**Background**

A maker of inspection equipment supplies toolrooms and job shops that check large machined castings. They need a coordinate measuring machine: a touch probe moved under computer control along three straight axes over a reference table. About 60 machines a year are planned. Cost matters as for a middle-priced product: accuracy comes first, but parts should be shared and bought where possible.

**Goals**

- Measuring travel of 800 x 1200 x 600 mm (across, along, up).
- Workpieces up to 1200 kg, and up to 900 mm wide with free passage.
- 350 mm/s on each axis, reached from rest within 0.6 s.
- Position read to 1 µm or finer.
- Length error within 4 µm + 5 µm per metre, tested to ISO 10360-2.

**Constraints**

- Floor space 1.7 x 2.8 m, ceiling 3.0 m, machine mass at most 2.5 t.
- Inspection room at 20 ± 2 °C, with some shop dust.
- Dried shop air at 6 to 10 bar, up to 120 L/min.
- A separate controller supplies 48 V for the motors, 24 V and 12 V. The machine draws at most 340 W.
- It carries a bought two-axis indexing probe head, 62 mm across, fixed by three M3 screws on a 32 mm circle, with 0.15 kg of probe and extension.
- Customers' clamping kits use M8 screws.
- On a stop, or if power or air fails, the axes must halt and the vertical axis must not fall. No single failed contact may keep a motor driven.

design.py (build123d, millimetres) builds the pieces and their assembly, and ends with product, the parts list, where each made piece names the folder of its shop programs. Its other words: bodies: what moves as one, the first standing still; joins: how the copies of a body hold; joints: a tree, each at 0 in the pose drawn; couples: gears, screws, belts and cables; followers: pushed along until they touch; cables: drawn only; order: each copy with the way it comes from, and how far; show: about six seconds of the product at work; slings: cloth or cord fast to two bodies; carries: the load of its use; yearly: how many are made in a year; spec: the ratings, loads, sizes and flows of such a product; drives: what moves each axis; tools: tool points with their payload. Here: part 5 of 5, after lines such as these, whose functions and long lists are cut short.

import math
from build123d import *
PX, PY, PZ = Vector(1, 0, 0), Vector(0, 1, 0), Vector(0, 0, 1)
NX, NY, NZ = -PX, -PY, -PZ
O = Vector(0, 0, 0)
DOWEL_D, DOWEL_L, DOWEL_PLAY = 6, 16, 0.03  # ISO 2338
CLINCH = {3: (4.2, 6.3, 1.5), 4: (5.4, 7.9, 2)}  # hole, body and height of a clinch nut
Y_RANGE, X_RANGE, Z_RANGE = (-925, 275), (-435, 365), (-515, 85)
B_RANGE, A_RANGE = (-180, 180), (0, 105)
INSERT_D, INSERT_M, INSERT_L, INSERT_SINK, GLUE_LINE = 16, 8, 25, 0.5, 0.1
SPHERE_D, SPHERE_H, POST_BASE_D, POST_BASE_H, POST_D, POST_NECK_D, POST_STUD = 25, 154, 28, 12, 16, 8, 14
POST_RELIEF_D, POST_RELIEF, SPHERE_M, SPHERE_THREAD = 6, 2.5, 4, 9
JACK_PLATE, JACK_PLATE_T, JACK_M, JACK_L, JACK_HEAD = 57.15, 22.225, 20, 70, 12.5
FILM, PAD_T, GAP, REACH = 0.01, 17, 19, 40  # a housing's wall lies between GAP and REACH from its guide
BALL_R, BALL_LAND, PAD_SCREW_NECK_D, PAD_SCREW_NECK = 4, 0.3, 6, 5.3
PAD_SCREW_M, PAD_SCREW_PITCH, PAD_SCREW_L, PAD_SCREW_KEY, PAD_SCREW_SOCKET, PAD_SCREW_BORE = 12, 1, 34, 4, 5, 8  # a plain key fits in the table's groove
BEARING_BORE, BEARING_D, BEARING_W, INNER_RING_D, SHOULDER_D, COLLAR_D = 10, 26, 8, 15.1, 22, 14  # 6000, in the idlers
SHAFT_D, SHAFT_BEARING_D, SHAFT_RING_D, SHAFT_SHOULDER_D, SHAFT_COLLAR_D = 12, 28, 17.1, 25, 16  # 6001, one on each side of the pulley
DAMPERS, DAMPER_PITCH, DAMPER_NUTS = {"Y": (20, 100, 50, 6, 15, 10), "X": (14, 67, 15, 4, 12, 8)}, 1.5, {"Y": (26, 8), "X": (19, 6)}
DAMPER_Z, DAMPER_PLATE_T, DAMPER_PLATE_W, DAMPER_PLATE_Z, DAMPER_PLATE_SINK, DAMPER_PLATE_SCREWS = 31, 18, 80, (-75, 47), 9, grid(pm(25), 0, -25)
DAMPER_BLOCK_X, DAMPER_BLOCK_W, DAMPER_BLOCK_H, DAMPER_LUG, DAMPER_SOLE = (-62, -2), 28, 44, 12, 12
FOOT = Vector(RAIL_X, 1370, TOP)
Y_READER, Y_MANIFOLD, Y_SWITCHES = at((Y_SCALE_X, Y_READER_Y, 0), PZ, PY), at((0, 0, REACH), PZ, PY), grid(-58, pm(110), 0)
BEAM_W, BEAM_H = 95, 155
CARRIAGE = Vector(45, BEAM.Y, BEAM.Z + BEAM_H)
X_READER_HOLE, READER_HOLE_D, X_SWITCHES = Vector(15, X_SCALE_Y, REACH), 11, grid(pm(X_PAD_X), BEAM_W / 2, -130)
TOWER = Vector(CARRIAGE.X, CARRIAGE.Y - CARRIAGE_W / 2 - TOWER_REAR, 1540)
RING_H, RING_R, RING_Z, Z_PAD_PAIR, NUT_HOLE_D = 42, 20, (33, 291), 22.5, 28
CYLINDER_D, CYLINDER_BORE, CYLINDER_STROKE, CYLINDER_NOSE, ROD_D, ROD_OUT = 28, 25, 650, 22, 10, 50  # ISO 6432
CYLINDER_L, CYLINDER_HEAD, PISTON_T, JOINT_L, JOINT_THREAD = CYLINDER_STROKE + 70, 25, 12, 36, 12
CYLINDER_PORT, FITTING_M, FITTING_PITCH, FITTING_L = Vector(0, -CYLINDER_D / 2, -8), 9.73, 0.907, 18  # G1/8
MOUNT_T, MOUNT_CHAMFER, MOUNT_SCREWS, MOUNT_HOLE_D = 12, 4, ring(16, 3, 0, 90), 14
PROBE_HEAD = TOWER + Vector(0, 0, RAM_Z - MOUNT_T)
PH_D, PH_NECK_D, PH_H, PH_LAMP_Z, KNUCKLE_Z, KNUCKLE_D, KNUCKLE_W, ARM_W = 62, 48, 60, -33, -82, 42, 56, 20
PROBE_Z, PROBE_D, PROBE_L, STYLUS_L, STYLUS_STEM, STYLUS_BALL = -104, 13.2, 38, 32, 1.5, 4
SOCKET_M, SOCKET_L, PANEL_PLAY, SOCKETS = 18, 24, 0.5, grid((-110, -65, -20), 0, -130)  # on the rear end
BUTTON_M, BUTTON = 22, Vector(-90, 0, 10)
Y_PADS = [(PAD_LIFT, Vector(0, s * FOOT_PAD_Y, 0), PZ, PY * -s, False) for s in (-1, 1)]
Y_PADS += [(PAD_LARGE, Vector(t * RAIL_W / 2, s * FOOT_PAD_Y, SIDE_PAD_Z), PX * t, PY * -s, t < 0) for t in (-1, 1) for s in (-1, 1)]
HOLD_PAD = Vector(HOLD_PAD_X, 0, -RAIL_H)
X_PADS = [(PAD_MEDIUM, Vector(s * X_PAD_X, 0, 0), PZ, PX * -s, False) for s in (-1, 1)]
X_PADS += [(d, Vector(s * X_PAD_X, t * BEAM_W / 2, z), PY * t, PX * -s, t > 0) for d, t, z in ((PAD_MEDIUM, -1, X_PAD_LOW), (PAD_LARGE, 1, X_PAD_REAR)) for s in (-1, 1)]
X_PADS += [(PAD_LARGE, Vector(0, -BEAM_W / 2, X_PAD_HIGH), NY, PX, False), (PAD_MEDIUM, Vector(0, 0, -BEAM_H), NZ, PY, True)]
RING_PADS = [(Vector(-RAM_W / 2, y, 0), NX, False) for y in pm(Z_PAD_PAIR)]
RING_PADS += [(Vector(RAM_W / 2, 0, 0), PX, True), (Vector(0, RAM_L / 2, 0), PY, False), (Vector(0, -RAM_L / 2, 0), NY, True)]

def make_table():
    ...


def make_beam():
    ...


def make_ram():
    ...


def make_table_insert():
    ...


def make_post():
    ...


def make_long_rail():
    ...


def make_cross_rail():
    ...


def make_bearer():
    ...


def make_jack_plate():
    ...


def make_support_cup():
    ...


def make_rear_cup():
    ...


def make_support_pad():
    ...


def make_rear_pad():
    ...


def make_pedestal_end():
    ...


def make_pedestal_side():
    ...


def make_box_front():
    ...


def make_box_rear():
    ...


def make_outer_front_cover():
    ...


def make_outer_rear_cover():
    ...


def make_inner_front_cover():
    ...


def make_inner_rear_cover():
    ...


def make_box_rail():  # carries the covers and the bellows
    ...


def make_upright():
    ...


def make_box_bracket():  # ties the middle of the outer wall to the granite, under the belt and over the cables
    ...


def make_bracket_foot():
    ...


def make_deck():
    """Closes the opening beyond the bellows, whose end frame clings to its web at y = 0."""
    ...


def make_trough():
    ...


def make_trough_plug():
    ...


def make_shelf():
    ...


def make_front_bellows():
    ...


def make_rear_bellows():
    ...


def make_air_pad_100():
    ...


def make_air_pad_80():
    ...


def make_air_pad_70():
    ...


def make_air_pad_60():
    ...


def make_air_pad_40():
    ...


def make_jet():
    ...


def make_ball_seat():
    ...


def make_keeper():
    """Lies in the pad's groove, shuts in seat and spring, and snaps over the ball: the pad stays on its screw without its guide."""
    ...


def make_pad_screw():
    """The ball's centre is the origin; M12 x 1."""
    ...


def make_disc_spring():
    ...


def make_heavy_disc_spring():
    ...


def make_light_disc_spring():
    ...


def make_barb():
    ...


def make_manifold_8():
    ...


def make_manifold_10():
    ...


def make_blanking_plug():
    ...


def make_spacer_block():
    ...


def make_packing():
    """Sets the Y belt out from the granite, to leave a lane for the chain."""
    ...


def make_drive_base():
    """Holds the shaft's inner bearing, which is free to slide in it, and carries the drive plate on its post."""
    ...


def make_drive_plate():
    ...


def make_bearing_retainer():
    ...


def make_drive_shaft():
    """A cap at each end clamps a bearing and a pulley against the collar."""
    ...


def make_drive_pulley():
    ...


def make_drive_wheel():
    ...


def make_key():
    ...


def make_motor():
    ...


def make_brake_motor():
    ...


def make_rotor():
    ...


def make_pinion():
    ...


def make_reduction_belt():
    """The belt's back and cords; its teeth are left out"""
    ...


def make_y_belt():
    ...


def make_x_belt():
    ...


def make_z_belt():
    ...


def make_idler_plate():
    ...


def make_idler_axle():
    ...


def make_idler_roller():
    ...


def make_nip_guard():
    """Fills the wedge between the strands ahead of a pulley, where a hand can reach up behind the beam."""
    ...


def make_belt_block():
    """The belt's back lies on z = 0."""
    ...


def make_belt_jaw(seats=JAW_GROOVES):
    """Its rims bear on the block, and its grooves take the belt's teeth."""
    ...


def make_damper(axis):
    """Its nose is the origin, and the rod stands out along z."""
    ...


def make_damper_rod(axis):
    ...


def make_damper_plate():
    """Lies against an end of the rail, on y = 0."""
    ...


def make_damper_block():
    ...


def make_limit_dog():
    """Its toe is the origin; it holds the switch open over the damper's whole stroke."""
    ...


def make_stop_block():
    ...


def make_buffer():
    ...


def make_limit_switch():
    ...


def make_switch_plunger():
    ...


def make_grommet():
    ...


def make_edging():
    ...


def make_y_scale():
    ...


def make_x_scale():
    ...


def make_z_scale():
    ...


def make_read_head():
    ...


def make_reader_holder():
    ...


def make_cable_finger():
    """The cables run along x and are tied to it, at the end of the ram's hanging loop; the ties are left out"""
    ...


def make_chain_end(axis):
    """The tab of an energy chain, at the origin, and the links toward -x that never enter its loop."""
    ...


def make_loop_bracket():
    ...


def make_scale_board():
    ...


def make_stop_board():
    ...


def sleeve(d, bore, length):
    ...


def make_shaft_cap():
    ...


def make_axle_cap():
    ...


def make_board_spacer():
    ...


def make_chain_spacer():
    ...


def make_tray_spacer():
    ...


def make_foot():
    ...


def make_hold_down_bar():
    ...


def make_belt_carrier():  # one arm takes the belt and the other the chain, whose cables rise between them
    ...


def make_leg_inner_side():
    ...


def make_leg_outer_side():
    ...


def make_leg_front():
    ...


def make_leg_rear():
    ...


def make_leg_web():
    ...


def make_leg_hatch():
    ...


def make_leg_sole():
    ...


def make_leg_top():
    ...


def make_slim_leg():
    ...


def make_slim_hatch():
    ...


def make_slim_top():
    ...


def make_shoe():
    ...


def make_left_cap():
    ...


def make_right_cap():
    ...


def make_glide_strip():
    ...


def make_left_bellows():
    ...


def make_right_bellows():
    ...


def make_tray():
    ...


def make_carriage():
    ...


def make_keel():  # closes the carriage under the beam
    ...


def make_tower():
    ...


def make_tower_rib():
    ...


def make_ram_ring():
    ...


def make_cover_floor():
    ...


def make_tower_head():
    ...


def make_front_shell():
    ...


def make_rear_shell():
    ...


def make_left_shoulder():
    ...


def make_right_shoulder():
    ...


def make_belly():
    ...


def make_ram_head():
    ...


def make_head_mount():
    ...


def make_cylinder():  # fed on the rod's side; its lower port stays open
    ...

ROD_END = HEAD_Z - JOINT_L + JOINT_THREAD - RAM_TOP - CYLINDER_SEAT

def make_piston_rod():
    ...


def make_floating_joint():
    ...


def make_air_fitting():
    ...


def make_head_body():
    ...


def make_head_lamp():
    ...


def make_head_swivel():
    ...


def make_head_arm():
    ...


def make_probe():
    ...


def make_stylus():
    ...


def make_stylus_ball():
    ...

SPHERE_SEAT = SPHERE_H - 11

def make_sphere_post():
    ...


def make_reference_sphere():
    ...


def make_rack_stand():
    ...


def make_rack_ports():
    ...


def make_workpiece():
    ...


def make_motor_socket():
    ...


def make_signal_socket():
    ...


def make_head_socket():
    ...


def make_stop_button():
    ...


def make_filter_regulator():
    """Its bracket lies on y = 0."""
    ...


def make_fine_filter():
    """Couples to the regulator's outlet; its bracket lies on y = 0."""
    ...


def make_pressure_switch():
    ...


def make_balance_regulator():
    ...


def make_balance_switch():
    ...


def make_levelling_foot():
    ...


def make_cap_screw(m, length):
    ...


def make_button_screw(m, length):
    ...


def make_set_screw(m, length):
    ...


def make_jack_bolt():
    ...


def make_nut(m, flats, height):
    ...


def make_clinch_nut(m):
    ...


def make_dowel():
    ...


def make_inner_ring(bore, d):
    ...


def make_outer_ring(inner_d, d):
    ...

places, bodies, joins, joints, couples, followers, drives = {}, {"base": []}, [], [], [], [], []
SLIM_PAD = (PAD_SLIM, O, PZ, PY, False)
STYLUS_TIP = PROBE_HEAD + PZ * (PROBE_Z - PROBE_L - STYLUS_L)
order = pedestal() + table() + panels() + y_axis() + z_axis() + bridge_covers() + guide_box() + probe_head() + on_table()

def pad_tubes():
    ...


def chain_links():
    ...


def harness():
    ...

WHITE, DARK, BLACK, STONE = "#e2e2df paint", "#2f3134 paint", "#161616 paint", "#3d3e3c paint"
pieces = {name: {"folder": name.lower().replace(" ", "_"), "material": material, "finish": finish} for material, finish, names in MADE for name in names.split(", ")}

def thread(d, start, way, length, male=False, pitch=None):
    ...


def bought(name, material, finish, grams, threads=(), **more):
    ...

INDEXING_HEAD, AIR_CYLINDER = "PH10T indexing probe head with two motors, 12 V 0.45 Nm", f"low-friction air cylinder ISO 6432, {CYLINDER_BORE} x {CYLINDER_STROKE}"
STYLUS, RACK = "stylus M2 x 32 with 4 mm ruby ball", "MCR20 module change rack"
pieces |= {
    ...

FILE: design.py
    "X chain end": bought("energy chain 30 x 14.6 inside, radius 48, 630 long, with two end tabs", "PA6-GF30", "black plastic", 12),
    "Keeper": bought("rubber washer 7 x 18 x 1.5, 90 Shore A", "rubber NBR", "black rubber", 0.4), "Blanking plug": bought("push-in blanking plug 4 mm", "PBT", "black plastic", 0.6),
    "Barb": bought("hose barb M5 with sealing ring, for 4 mm tube", "brass", "chrome", 2, [thread(5, O, NZ, 3.5, True)]),
    **{name: bought("disc spring DIN 2093 A16", "spring steel", "blackened steel", 1) for name in ("Disc spring", "Heavy disc spring")},
    "Light disc spring": bought("disc spring DIN 2093 B16", "spring steel", "blackened steel", 0.7),
    "Jet": bought("orifice insert 2 x 3 with a sapphire of 0.25 bore", "brass", "brass", 0.08),
    "Air fitting": bought("push-in fitting G1/8 with sealing ring and inside hexagon, for 6 mm tube", "brass", "chrome", 10, [thread(FITTING_M, O, NZ, 5, True, FITTING_PITCH)]),
    "Manifold 8": bought("push-in air manifold, 8 x 4 mm and 2 x 6 mm", "PBT", "black plastic", 45),
    "Manifold 10": bought("push-in air manifold, 10 x 4 mm and 2 x 6 mm", "PBT", "black plastic", 55),
    "Cylinder": bought(AIR_CYLINDER, "stainless steel", "stainless steel", 580, [thread(CYLINDER_NOSE, O, PZ, CYLINDER_NOSE, True, 1.5), thread(FITTING_M, CYLINDER_PORT, PY, 7, False, FITTING_PITCH)]),
    "Nose nut": bought("cylinder nose nut M22 x 1.5", "steel", "zinc steel", 32, [thread(CYLINDER_NOSE, O, PZ, 8, False, 1.5)]),
    "Piston rod": bought(AIR_CYLINDER, "stainless steel", "chrome", 470, [thread(ROD_D, PZ * ROD_END, NZ, 22, True, 1.25)]),
    "Floating joint": bought("floating joint M10 x 1.25", "steel", "zinc steel", 70, [thread(8, O, NZ, 13), thread(ROD_D, NZ * JOINT_L, PZ, JOINT_THREAD, False, 1.25)]),
    "Balance regulator": bought("precision relieving air regulator 0.05 to 0.8 MPa with check valve", "aluminium", "aluminium", 140),
    "Pressure switch": bought("in-line air pressure switch, opens under 0.5 MPa, 24 V 1 A", "aluminium", "aluminium", 190),
    "Balance switch": bought("in-line air pressure switch, opens under 0.3 MPa, 24 V 1 A", "aluminium", "aluminium", 130),
    "Filter regulator": bought("air filter regulator 5 micron, 10 bar, with gauge, water drain and shut-off valve", "aluminium", "aluminium", 300),
    "Fine filter": bought("coalescing air filter 0.01 micron, 10 bar, 200 L/min, with drain", "aluminium", "aluminium", 200),
    **{f"{name} socket": bought(f"keyed push-pull panel socket M18 x 1, {poles}", "brass", "chrome", 32, [thread(SOCKET_M, O, NZ, 14, True, 1)]) for name, poles in
       (("Motor", "12 poles, 48 V 8 A"), ("Signal", "32 poles, 24 V 3 A"), ("Head", "16 poles, 12 V 3 A"))},
    "Socket nut": bought("panel nut M18 x 1", "brass", "chrome", 4, [thread(SOCKET_M, O, PZ, 3, False, 1)]),
    "Button nut": bought("panel nut M22 x 1.5", "PA6", "black plastic", 2, [thread(BUTTON_M, O, PZ, 6, False, 1.5)]),
    "Stop button": bought("emergency stop button M22, latching, normally closed, 24 V 3 A", "PA6", "red plastic", 45, [thread(BUTTON_M, O, NZ, 12, True, 1.5)]),
    "Levelling foot": bought("levelling foot M20 x 70, base 80", "steel", "zinc steel", 650, [thread(JACK_M, PZ * 20, PZ, 70, True)]),
    "Key": bought("parallel key DIN 6885 A 4 x 4 x 20", "steel", "steel", 2.4),
    "Head body": bought(INDEXING_HEAD, "aluminium", BLACK, 440, [thread(3, p, NZ, 8) for p in MOUNT_SCREWS]), "Head lamp": bought(INDEXING_HEAD, "PC", "red plastic", 1),
    "Head swivel": bought(INDEXING_HEAD, "aluminium", BLACK, 140), "Head arm": bought(INDEXING_HEAD, "aluminium", "#4a4a4c paint", 64, [thread(8, PZ * PROBE_Z, PZ, 7)]),
    "Probe": bought("TP20 touch-trigger probe, M8", "stainless steel", "stainless steel", 22, [thread(8, O, PZ, 5, True), thread(2, NZ * PROBE_L, PZ, 4)]),
    "Stylus": bought(STYLUS, "stainless steel", "stainless steel", 1, [thread(2, O, PZ, 3, True)]), "Stylus ball": bought(STYLUS, "ruby", "#b0203a plastic", 0.1),
    "Reference sphere": bought("ceramic reference sphere 25 with M4 stud", "ceramic", "#f0e8d8 plastic", 33, [thread(4, PZ * (SPHERE_SEAT - SPHERE_H), NZ, 7, True)]),
    "Rack stand": bought(RACK, "aluminium", BLACK, 620, [thread(8, O, NZ, 12, True)]), "Rack ports": bought(RACK, "aluminium", "#8a8a86 paint", 260),
    "Workpiece": bought("customer's casting", "cast iron", "#6e3530 paint", 32000, prop=True),
    **{f"{kind} {side} ring": {"bought": f"BEARING {number}"} for kind, number in (("Bearing", 6000), ("Shaft", 6001)) for side in ("inner", "outer")},
    "Jack bolt": {"bought": f"ISO4017 M{JACK_M}x{JACK_L}"}, "Nut M20": {"bought": "ISO4032 M20"}, "Dowel": {"bought": f"ISO2338 {DOWEL_D}x{DOWEL_L}"},
    **{f"Thin nut {size}": {"bought": f"ISO4035 {size}"} for size in ("M6", "M10x1.25", "M12x1")}, **{f"Washer M{m}": {"bought": f"ISO7089 M{m}"} for m in (4, 8, 10)},
    **{f"Clinch nut M{m}": {"bought": f"CLINCH M{m}"} for m in CLINCH},
    **{name: {"bought": {"Cap": "ISO4762", "Button": "ISO7380", "Set": "ISO4026"}[name.split()[0]] + " " + name.split()[2], "finish": "zinc steel"} for name in places if " screw M" in name}}
for axis, joules, grams in (("Y", 60, (200, 25, 16)), ("X", 15, (65, 8, 7))):
    m, length, stroke = DAMPERS[axis][:3]
    unit = f"self-compensating hydraulic shock absorber M{m} x {DAMPER_PITCH}, {stroke} stroke, spring return, {joules} J"
    pieces[f"{axis} damper"] = bought(unit, "steel", "blackened steel", grams[0], [thread(m, O, NZ, length, True, DAMPER_PITCH)])
    pieces[f"{axis} damper rod"] = bought(unit, "steel", "chrome", grams[1])
    pieces[f"{axis} damper nut"] = bought(f"lock nut M{m} x {DAMPER_PITCH}", "steel", "zinc steel", grams[2], [thread(m, O, PZ, DAMPER_NUTS[axis][1], False, DAMPER_PITCH)])
pieces["Damper plate"]["threads"] = [thread(DAMPERS["Y"][0], PZ * DAMPER_Z, PY, DAMPER_PLATE_T, False, DAMPER_PITCH)]
pieces["Damper block"]["threads"] = [thread(DAMPERS["X"][0], (DAMPER_BLOCK_X[1], 0, DAMPER_Z), NX, DAMPER_LUG, False, DAMPER_PITCH)]
pieces["Pad screw"]["threads"] = [thread(PAD_SCREW_M, PZ * (PAD_SCREW_NECK + 0.8), PZ, PAD_SCREW_L - PAD_SCREW_NECK - 0.8, True, PAD_SCREW_PITCH)]
pieces["Sphere post"]["threads"] = [thread(INSERT_M, NZ * POST_RELIEF, NZ, POST_STUD - POST_RELIEF, True)]
pieces["Table insert"]["threads"] = [thread(INSERT_M, O, NZ, INSERT_L)]
pieces["Jack plate"]["threads"] = [thread(JACK_M, O, PZ, JACK_PLATE_T)]

for name, pads in (("Foot", Y_PADS + [(0, p, PZ) for p in Y_SWITCHES]), ("Hold down bar", [(0, HOLD_PAD, NZ)]), ("Shoe", [SLIM_PAD]),
                   ("Carriage", X_PADS[:-1] + [(0, p, PY) for p in X_SWITCHES]), ("Keel", X_PADS[-1:]), ("Ram ring", [(0, *pad) for pad in RING_PADS])):
    pieces[name]["threads"] = [thread(PAD_SCREW_M, point + out * REACH, -out, REACH - GAP, False, PAD_SCREW_PITCH) for _, point, out, *_ in pads]


def copies(piece, shape):
    return [place * shape for place in places[piece]]


if __name__ == "__main__":
    assembly = Compound(children=[
        *copies("Post", make_post()),  # Post
        *copies("Long rail", make_long_rail()),  # Long rail
        *copies("Cross rail", make_cross_rail()),  # Cross rail
        *copies("Bearer", make_bearer()),  # Bearer
        *copies("Jack plate", make_jack_plate()),  # Jack plate
        *copies("Levelling foot", make_levelling_foot()),  # Levelling foot
        *copies("Nut M20", make_nut(JACK_M, 30, 18)),  # Nut M20
        *copies("Jack bolt", make_jack_bolt()),  # Jack bolt
        *copies("Support cup", make_support_cup()),  # Support cup
        *copies("Support pad", make_support_pad()),  # Support pad
        *copies("Rear cup", make_rear_cup()),  # Rear cup
        *copies("Rear pad", make_rear_pad()),  # Rear pad
        *copies("Table", make_table()),  # Table
        *copies("Table insert", make_table_insert()),  # Table insert
        *copies("Y scale", make_y_scale()),  # Y scale
        *copies("Pedestal side", make_pedestal_side()),  # Pedestal side
        *copies("Pedestal end", make_pedestal_end()),  # Pedestal end
        *copies("Foot", make_foot()),  # Foot
        *copies("Hold down bar", make_hold_down_bar()),  # Hold down bar
        *copies("Belt carrier", make_belt_carrier()),  # Belt carrier
        *copies("Belt block", make_belt_block()),  # Belt block
        *copies("Belt jaw", make_belt_jaw()),  # Belt jaw
        *copies("Pad screw", make_pad_screw()),  # Pad screw
        *copies("Thin nut M12x1", make_nut(PAD_SCREW_M, 18, 6)),  # Thin nut M12x1
        *copies("Air pad 60", make_air_pad_60()),  # Air pad 60
        *copies("Jet", make_jet()),  # Jet
        *copies("Barb", make_barb()),  # Barb
        *copies("Disc spring", make_disc_spring()),  # Disc spring
        *copies("Ball seat", make_ball_seat()),  # Ball seat
        *copies("Keeper", make_keeper()),  # Keeper
        *copies("Heavy disc spring", make_heavy_disc_spring()),  # Heavy disc spring
        *copies("Air pad 100", make_air_pad_100()),  # Air pad 100
        *copies("Dowel", make_dowel()),  # Dowel
        *copies("Air pad 80", make_air_pad_80()),  # Air pad 80
        *copies("Manifold 8", make_manifold_8()),  # Manifold 8
        *copies("Blanking plug", make_blanking_plug()),  # Blanking plug
        *copies("Reader holder", make_reader_holder()),  # Reader holder
        *copies("Read head", make_read_head()),  # Read head
        *copies("Leg sole", make_leg_sole()),  # Leg sole
        *copies("Leg top", make_leg_top()),  # Leg top
        *copies("Leg inner side", make_leg_inner_side()),  # Leg inner side
        *copies("Leg outer side", make_leg_outer_side()),  # Leg outer side
        *copies("Leg front", make_leg_front()),  # Leg front
        *copies("Leg rear", make_leg_rear()),  # Leg rear
        *copies("Leg web", make_leg_web()),  # Leg web
        *copies("Edging", make_edging()),  # Edging
        *copies("Board spacer", make_board_spacer()),  # Board spacer
        *copies("Scale board", make_scale_board()),  # Scale board
        *copies("Cable finger", make_cable_finger()),  # Cable finger
        *copies("Beam", make_beam()),  # Beam
        *copies("Glide strip", make_glide_strip()),  # Glide strip
        *copies("Carriage", make_carriage()),  # Carriage
        *copies("Loop bracket", make_loop_bracket()),  # Loop bracket
        *copies("Clinch nut M4", make_clinch_nut(4)),  # Clinch nut M4
        *copies("Keel", make_keel()),  # Keel
        *copies("Drive plate", make_drive_plate()),  # Drive plate
        *copies("Drive base", make_drive_base()),  # Drive base
        *copies("Packing", make_packing()),  # Packing
        *copies("Drive pulley", make_drive_pulley()),  # Drive pulley
        *copies("Drive shaft", make_drive_shaft()),  # Drive shaft
        *copies("Drive wheel", make_drive_wheel()),  # Drive wheel
        *copies("Bearing inner ring", make_inner_ring(BEARING_BORE, INNER_RING_D)),  # Bearing inner ring
        *copies("Bearing outer ring", make_outer_ring(INNER_RING_D, BEARING_D)),  # Bearing outer ring
        *copies("Shaft inner ring", make_inner_ring(SHAFT_D, SHAFT_RING_D)),  # Shaft inner ring
        *copies("Shaft outer ring", make_outer_ring(SHAFT_RING_D, SHAFT_BEARING_D)),  # Shaft outer ring
        *copies("Motor", make_motor()),  # Motor
        *copies("Motor rotor", make_rotor()),  # Motor rotor
        *copies("Pinion", make_pinion()),  # Pinion
        *copies("Reduction belt", make_reduction_belt()),  # Reduction belt
        *copies("Bearing retainer", make_bearing_retainer()),  # Bearing retainer
        *copies("Key", make_key()),  # Key
        *copies("Shaft cap", make_shaft_cap()),  # Shaft cap
        *copies("Washer M4", sleeve(9, 4.3, 0.8)),  # Washer M4
        *copies("Nip guard", make_nip_guard()),  # Nip guard
        *copies("Spacer block", make_spacer_block()),  # Spacer block
        *copies("Idler plate", make_idler_plate()),  # Idler plate
        *copies("Idler axle", make_idler_axle()),  # Idler axle
        *copies("Idler roller", make_idler_roller()),  # Idler roller
        *copies("Axle cap", make_axle_cap()),  # Axle cap
        *copies("Thin nut M6", make_nut(6, 10, 3)),  # Thin nut M6
        *copies("Washer M8", sleeve(16, 8.4, 1.6)),  # Washer M8
        *copies("X scale", make_x_scale()),  # X scale
        *copies("Stop block", make_stop_block()),  # Stop block
        *copies("Limit switch", make_limit_switch()),  # Limit switch
        *copies("Switch plunger", make_switch_plunger()),  # Switch plunger
        *copies("Buffer", make_buffer()),  # Buffer
        *copies("Limit dog", make_limit_dog()),  # Limit dog
        *copies("Damper plate", make_damper_plate()),  # Damper plate
        *copies("Damper block", make_damper_block()),  # Damper block
        *copies("Y damper", make_damper("Y")),  # Y damper
        *copies("Y damper rod", make_damper_rod("Y")),  # Y damper rod
        *copies("Y damper nut", make_nut(DAMPERS["Y"][0], *DAMPER_NUTS["Y"])),  # Y damper nut
        *copies("X damper", make_damper("X")),  # X damper
        *copies("X damper rod", make_damper_rod("X")),  # X damper rod
        *copies("X damper nut", make_nut(DAMPERS["X"][0], *DAMPER_NUTS["X"])),  # X damper nut
        *copies("X belt", make_x_belt()),  # X belt
        *copies("Washer M10", sleeve(20, 10.5, 2)),  # Washer M10
        *copies("Slim leg", make_slim_leg()),  # Slim leg
        *copies("Slim top", make_slim_top()),  # Slim top
        *copies("Grommet", make_grommet()),  # Grommet
        *copies("Shoe", make_shoe()),  # Shoe
        *copies("Air pad 70", make_air_pad_70()),  # Air pad 70
        *copies("Slim hatch", make_slim_hatch()),  # Slim hatch
        *copies("Tray spacer", make_tray_spacer()),  # Tray spacer
        *copies("Tray", make_tray()),  # Tray
        *copies("X chain end", make_chain_end("X")),  # X chain end
        *copies("Y chain end", make_chain_end("Y")),  # Y chain end
        *copies("Chain spacer", make_chain_spacer()),  # Chain spacer
        *copies("Y belt", make_y_belt()),  # Y belt
        *copies("Tower", make_tower()),  # Tower
        *copies("Tower rib", make_tower_rib()),  # Tower rib
        *copies("Ram ring", make_ram_ring()),  # Ram ring
        *copies("Air pad 40", make_air_pad_40()),  # Air pad 40
        *copies("Light disc spring", make_light_disc_spring()),  # Light disc spring
        *copies("Brake motor", make_brake_motor()),  # Brake motor
        *copies("Brake motor rotor", make_rotor()),  # Brake motor rotor
        *copies("Balance regulator", make_balance_regulator()),  # Balance regulator
        *copies("Balance switch", make_balance_switch()),  # Balance switch
        *copies("Ram", make_ram()),  # Ram
        *copies("Cylinder", make_cylinder()),  # Cylinder
        *copies("Piston rod", make_piston_rod()),  # Piston rod
        *copies("Z scale", make_z_scale()),  # Z scale
        *copies("Ram head", make_ram_head()),  # Ram head
        *copies("Nose nut", make_nut(CYLINDER_NOSE, 32, 8)),  # Nose nut
        *copies("Air fitting", make_air_fitting()),  # Air fitting
        *copies("Manifold 10", make_manifold_10()),  # Manifold 10
        *copies("Thin nut M10x1.25", make_nut(ROD_D, 16, 5)),  # Thin nut M10x1.25
        *copies("Floating joint", make_floating_joint()),  # Floating joint
        *copies("Tower head", make_tower_head()),  # Tower head
        *copies("Z belt", make_z_belt()),  # Z belt
        *copies("Cover floor", make_cover_floor()),  # Cover floor
        *copies("Left shoulder", make_left_shoulder()),  # Left shoulder
        *copies("Left cap", make_left_cap()),  # Left cap
        *copies("Left bellows", make_left_bellows()),  # Left bellows
        *copies("Clinch nut M3", make_clinch_nut(3)),  # Clinch nut M3
        *copies("Right shoulder", make_right_shoulder()),  # Right shoulder
        *copies("Right cap", make_right_cap()),  # Right cap
        *copies("Right bellows", make_right_bellows()),  # Right bellows
        *copies("Belly", make_belly()),  # Belly
        *copies("Front shell", make_front_shell()),  # Front shell
        *copies("Rear shell", make_rear_shell()),  # Rear shell
        *copies("Leg hatch", make_leg_hatch()),  # Leg hatch
        *copies("Trough", make_trough()),  # Trough
        *copies("Trough plug", make_trough_plug()),  # Trough plug
        *copies("Upright", make_upright()),  # Upright
        *copies("Box bracket", make_box_bracket()),  # Box bracket
        *copies("Bracket foot", make_bracket_foot()),  # Bracket foot
        *copies("Box rail", make_box_rail()),  # Box rail
        *copies("Shelf", make_shelf()),  # Shelf
        *copies("Stop board", make_stop_board()),  # Stop board
        *copies("Pressure switch", make_pressure_switch()),  # Pressure switch
        *copies("Box rear", make_box_rear()),  # Box rear
        *copies("Motor socket", make_motor_socket()),  # Motor socket
        *copies("Signal socket", make_signal_socket()),  # Signal socket
        *copies("Head socket", make_head_socket()),  # Head socket
        *copies("Socket nut", make_nut(SOCKET_M, 22, 3)),  # Socket nut
        *copies("Stop button", make_stop_button()),  # Stop button
        *copies("Button nut", make_nut(BUTTON_M, 27, 6)),  # Button nut
        *copies("Filter regulator", make_filter_regulator()),  # Filter regulator
        *copies("Fine filter", make_fine_filter()),  # Fine filter
        *copies("Deck", make_deck()),  # Deck
        *copies("Front bellows", make_front_bellows()),  # Front bellows
        *copies("Rear bellows", make_rear_bellows()),  # Rear bellows
        *copies("Box front", make_box_front()),  # Box front
        *copies("Outer front cover", make_outer_front_cover()),  # Outer front cover
        *copies("Outer rear cover", make_outer_rear_cover()),  # Outer rear cover
        *copies("Inner front cover", make_inner_front_cover()),  # Inner front cover
        *copies("Inner rear cover", make_inner_rear_cover()),  # Inner rear cover
        *copies("Head body", make_head_body()),  # Head body
        *copies("Head lamp", make_head_lamp()),  # Head lamp
        *copies("Head swivel", make_head_swivel()),  # Head swivel
        *copies("Head arm", make_head_arm()),  # Head arm
        *copies("Stylus", make_stylus()),  # Stylus
        *copies("Stylus ball", make_stylus_ball()),  # Stylus ball
        *copies("Head mount", make_head_mount()),  # Head mount
        *copies("Probe", make_probe()),  # Probe
        *copies("Workpiece", make_workpiece()),  # Workpiece
        *copies("Sphere post", make_sphere_post()),  # Sphere post
        *copies("Reference sphere", make_reference_sphere()),  # Reference sphere
        *copies("Rack stand", make_rack_stand()),  # Rack stand
        *copies("Rack ports", make_rack_ports()),  # Rack ports
        *copies("Button screw M3x6", make_button_screw(3, 6)),  # Button screw M3x6
        *copies("Button screw M3x8", make_button_screw(3, 8)),  # Button screw M3x8
        *copies("Button screw M3x12", make_button_screw(3, 12)),  # Button screw M3x12
        *copies("Button screw M4x8", make_button_screw(4, 8)),  # Button screw M4x8
        *copies("Button screw M4x10", make_button_screw(4, 10)),  # Button screw M4x10
        *copies("Button screw M4x12", make_button_screw(4, 12)),  # Button screw M4x12
        *copies("Button screw M4x14", make_button_screw(4, 14)),  # Button screw M4x14
        *copies("Button screw M4x20", make_button_screw(4, 20)),  # Button screw M4x20
        *copies("Button screw M4x35", make_button_screw(4, 35)),  # Button screw M4x35
        *copies("Button screw M5x12", make_button_screw(5, 12)),  # Button screw M5x12
        *copies("Button screw M5x35", make_button_screw(5, 35)),  # Button screw M5x35
        *copies("Button screw M6x16", make_button_screw(6, 16)),  # Button screw M6x16
        *copies("Cap screw M3x18", make_cap_screw(3, 18)),  # Cap screw M3x18
        *copies("Cap screw M3x25", make_cap_screw(3, 25)),  # Cap screw M3x25
        *copies("Cap screw M4x30", make_cap_screw(4, 30)),  # Cap screw M4x30
        *copies("Cap screw M4x50", make_cap_screw(4, 50)),  # Cap screw M4x50
        *copies("Cap screw M5x14", make_cap_screw(5, 14)),  # Cap screw M5x14
        *copies("Cap screw M5x20", make_cap_screw(5, 20)),  # Cap screw M5x20
        *copies("Cap screw M5x25", make_cap_screw(5, 25)),  # Cap screw M5x25
        *copies("Cap screw M5x50", make_cap_screw(5, 50)),  # Cap screw M5x50
        *copies("Cap screw M6x20", make_cap_screw(6, 20)),  # Cap screw M6x20
        *copies("Cap screw M6x25", make_cap_screw(6, 25)),  # Cap screw M6x25
        *copies("Cap screw M6x30", make_cap_screw(6, 30)),  # Cap screw M6x30
        *copies("Cap screw M6x35", make_cap_screw(6, 35)),  # Cap screw M6x35
        *copies("Cap screw M8x16", make_cap_screw(8, 16)),  # Cap screw M8x16
        *copies("Cap screw M8x20", make_cap_screw(8, 20)),  # Cap screw M8x20
        *copies("Cap screw M8x25", make_cap_screw(8, 25)),  # Cap screw M8x25
        *copies("Cap screw M8x30", make_cap_screw(8, 30)),  # Cap screw M8x30
        *copies("Cap screw M8x100", make_cap_screw(8, 100)),  # Cap screw M8x100
        *copies("Cap screw M8x110", make_cap_screw(8, 110)),  # Cap screw M8x110
        *copies("Cap screw M10x20", make_cap_screw(10, 20)),  # Cap screw M10x20
        *copies("Cap screw M10x150", make_cap_screw(10, 150)),  # Cap screw M10x150
        *copies("Set screw M4x6", make_set_screw(4, 6)),  # Set screw M4x6
        *copies("Set screw M6x25", make_set_screw(6, 25)),  # Set screw M6x25
    ])

product = {
    "name": "Moving-bridge coordinate measuring machine 800 x 1200 x 600",
    "yearly": 60,
    "pieces": pieces,
    "bodies": bodies,
    "joins": joins,
    "joints": [
        {"name": "Y", "type": "slide", "on": "base", "moves": "bridge", "at": list(FOOT), "axis": [0, 1, 0], "range": Y_RANGE},
        {"name": "X", "type": "slide", "on": "bridge", "moves": "carriage", "at": list(CARRIAGE + NZ * BEAM_H / 2), "axis": [1, 0, 0], "range": X_RANGE},
        {"name": "Z", "type": "slide", "on": "carriage", "moves": "ram", "at": list(TOWER + PZ * sum(RING_Z) / 2), "axis": [0, 0, 1], "range": Z_RANGE},
        # The head locks only in steps of 7.5 degrees, and measures only when locked
        {"name": "B", "type": "hinge", "on": "ram", "moves": "swivel", "at": list(PROBE_HEAD + NZ * PH_H), "axis": [0, 0, 1], "range": B_RANGE},
        {"name": "A", "type": "hinge", "on": "swivel", "moves": "arm", "at": list(PROBE_HEAD + PZ * KNUCKLE_Z), "axis": [-1, 0, 0], "range": A_RANGE},
        *joints],
    "couples": couples,
    "followers": followers,
    # 0.45 N m (1.35 at peak) x 6 x 0.9 on a pitch radius of 19.1 gives 127 N (380); 1050 rpm gives 350 mm/s.
    # At 0.7 m/s2 Y asks 155 N for half a second, X 55 N, and Z 25 N beside its cylinder; without air the brake holds the ram with 310 N.
    "drives": drives + [{"joint": "B", "by": ["Head body-1", "Head swivel-1"], "rated": 0.45, "peak": 0.45, "speed": 26, "brake": True},
                        {"joint": "A", "by": ["Head swivel-1", "Head arm-1"], "rated": 0.45, "peak": 0.45, "speed": 26, "brake": True}],
    "tools": [{"on": "Stylus ball-1", "at": list(STYLUS_TIP), "payload_kg": 0.15}],
    "slings": [["Front bellows-1", "base", "bridge"], ["Rear bellows-1", "base", "bridge"], ["Left bellows-1", "bridge", "carriage"], ["Right bellows-1", "bridge", "carriage"]],
    # The controller stands apart, with the mains, its fuse and the operator's stop button; its three cables end at the sockets on the rear of the guide box.
    # 48 V, 2.1 A a motor (6.3 A peak), from its three PWM amplifiers, whose common supply it limits to 5.8 A: motor socket, stop board, then one cable to each motor, with its tachogenerator pair.
    #   Each of a motor's two leads has a force-guided relay of its own. As they drop, a suppressor takes the armature's current, and then a resistor brakes the motor.
    #   Each relay has four guided contacts: two make contacts in parallel for the lead, one break contact for the resistor, and one in the line DROPPED.
    # 24 V, 2 A, from its logic supply: signal socket to the stop board, and in the signal trunk through the three scale boards.
    #   The six relays hang on ENABLE, which passes the controller's watchdog, the operator's button, the rear stop button and the air pressure switch.
    #   The controller latches each stop, and enables again only on its reset key and if DROPPED shows that no contact has welded.
    #   With the Z amplifier holding, its output RELEASE lifts the Z brake (0.3 A), through a seventh relay, the Z motor's cable and the balance switch.
    # 5 V, 0.1 A, from the regulator of each scale board: its read head. The counts and each axis' two limit switches go back to the controller's inputs in the trunk;
    #   a limit bars its own direction only, so the axis homes on it and backs off.
    # 12 V, 1 A, from its head driver: head socket to the indexing head and the touch probe, in one cable down the ram.
    "cables": harness() + pad_tubes() + chain_links(),
    "order": order,
    "carries": [{"on": ["Table-1"], "newtons": 11800}],  # behind the table's middle, within 200 of its centre line and no further back than the rear support
    "spec": {"grams": 2500000, "volts": 48, "watts": 340},  # the mass to plan a lift by, until the machine is weighed
    "show": [
        {"move": {"Y": -420, "X": -30, "Z": -250}, "seconds": 1.3}, {"move": {"Z": -330.9}, "seconds": 0.4}, {"move": {"Z": -260}, "seconds": 0.3},
        {"move": {"Y": -461.5, "X": 330, "A": 90, "B": -90}, "seconds": 1.2}, {"move": {"Z": -455}, "seconds": 0.6}, {"move": {"X": 235}, "seconds": 0.4}, {"move": {"X": 330}, "seconds": 0.3},
        {"move": {"Z": -150}, "seconds": 0.8}, {"move": {"Y": 1, "X": -45, "A": 0, "B": 0}, "seconds": 1.3}, {"move": {"Z": -351.4}, "seconds": 0.6},
        {"move": {"Y": 0, "X": 0, "Z": 0}, "seconds": 1}],
}
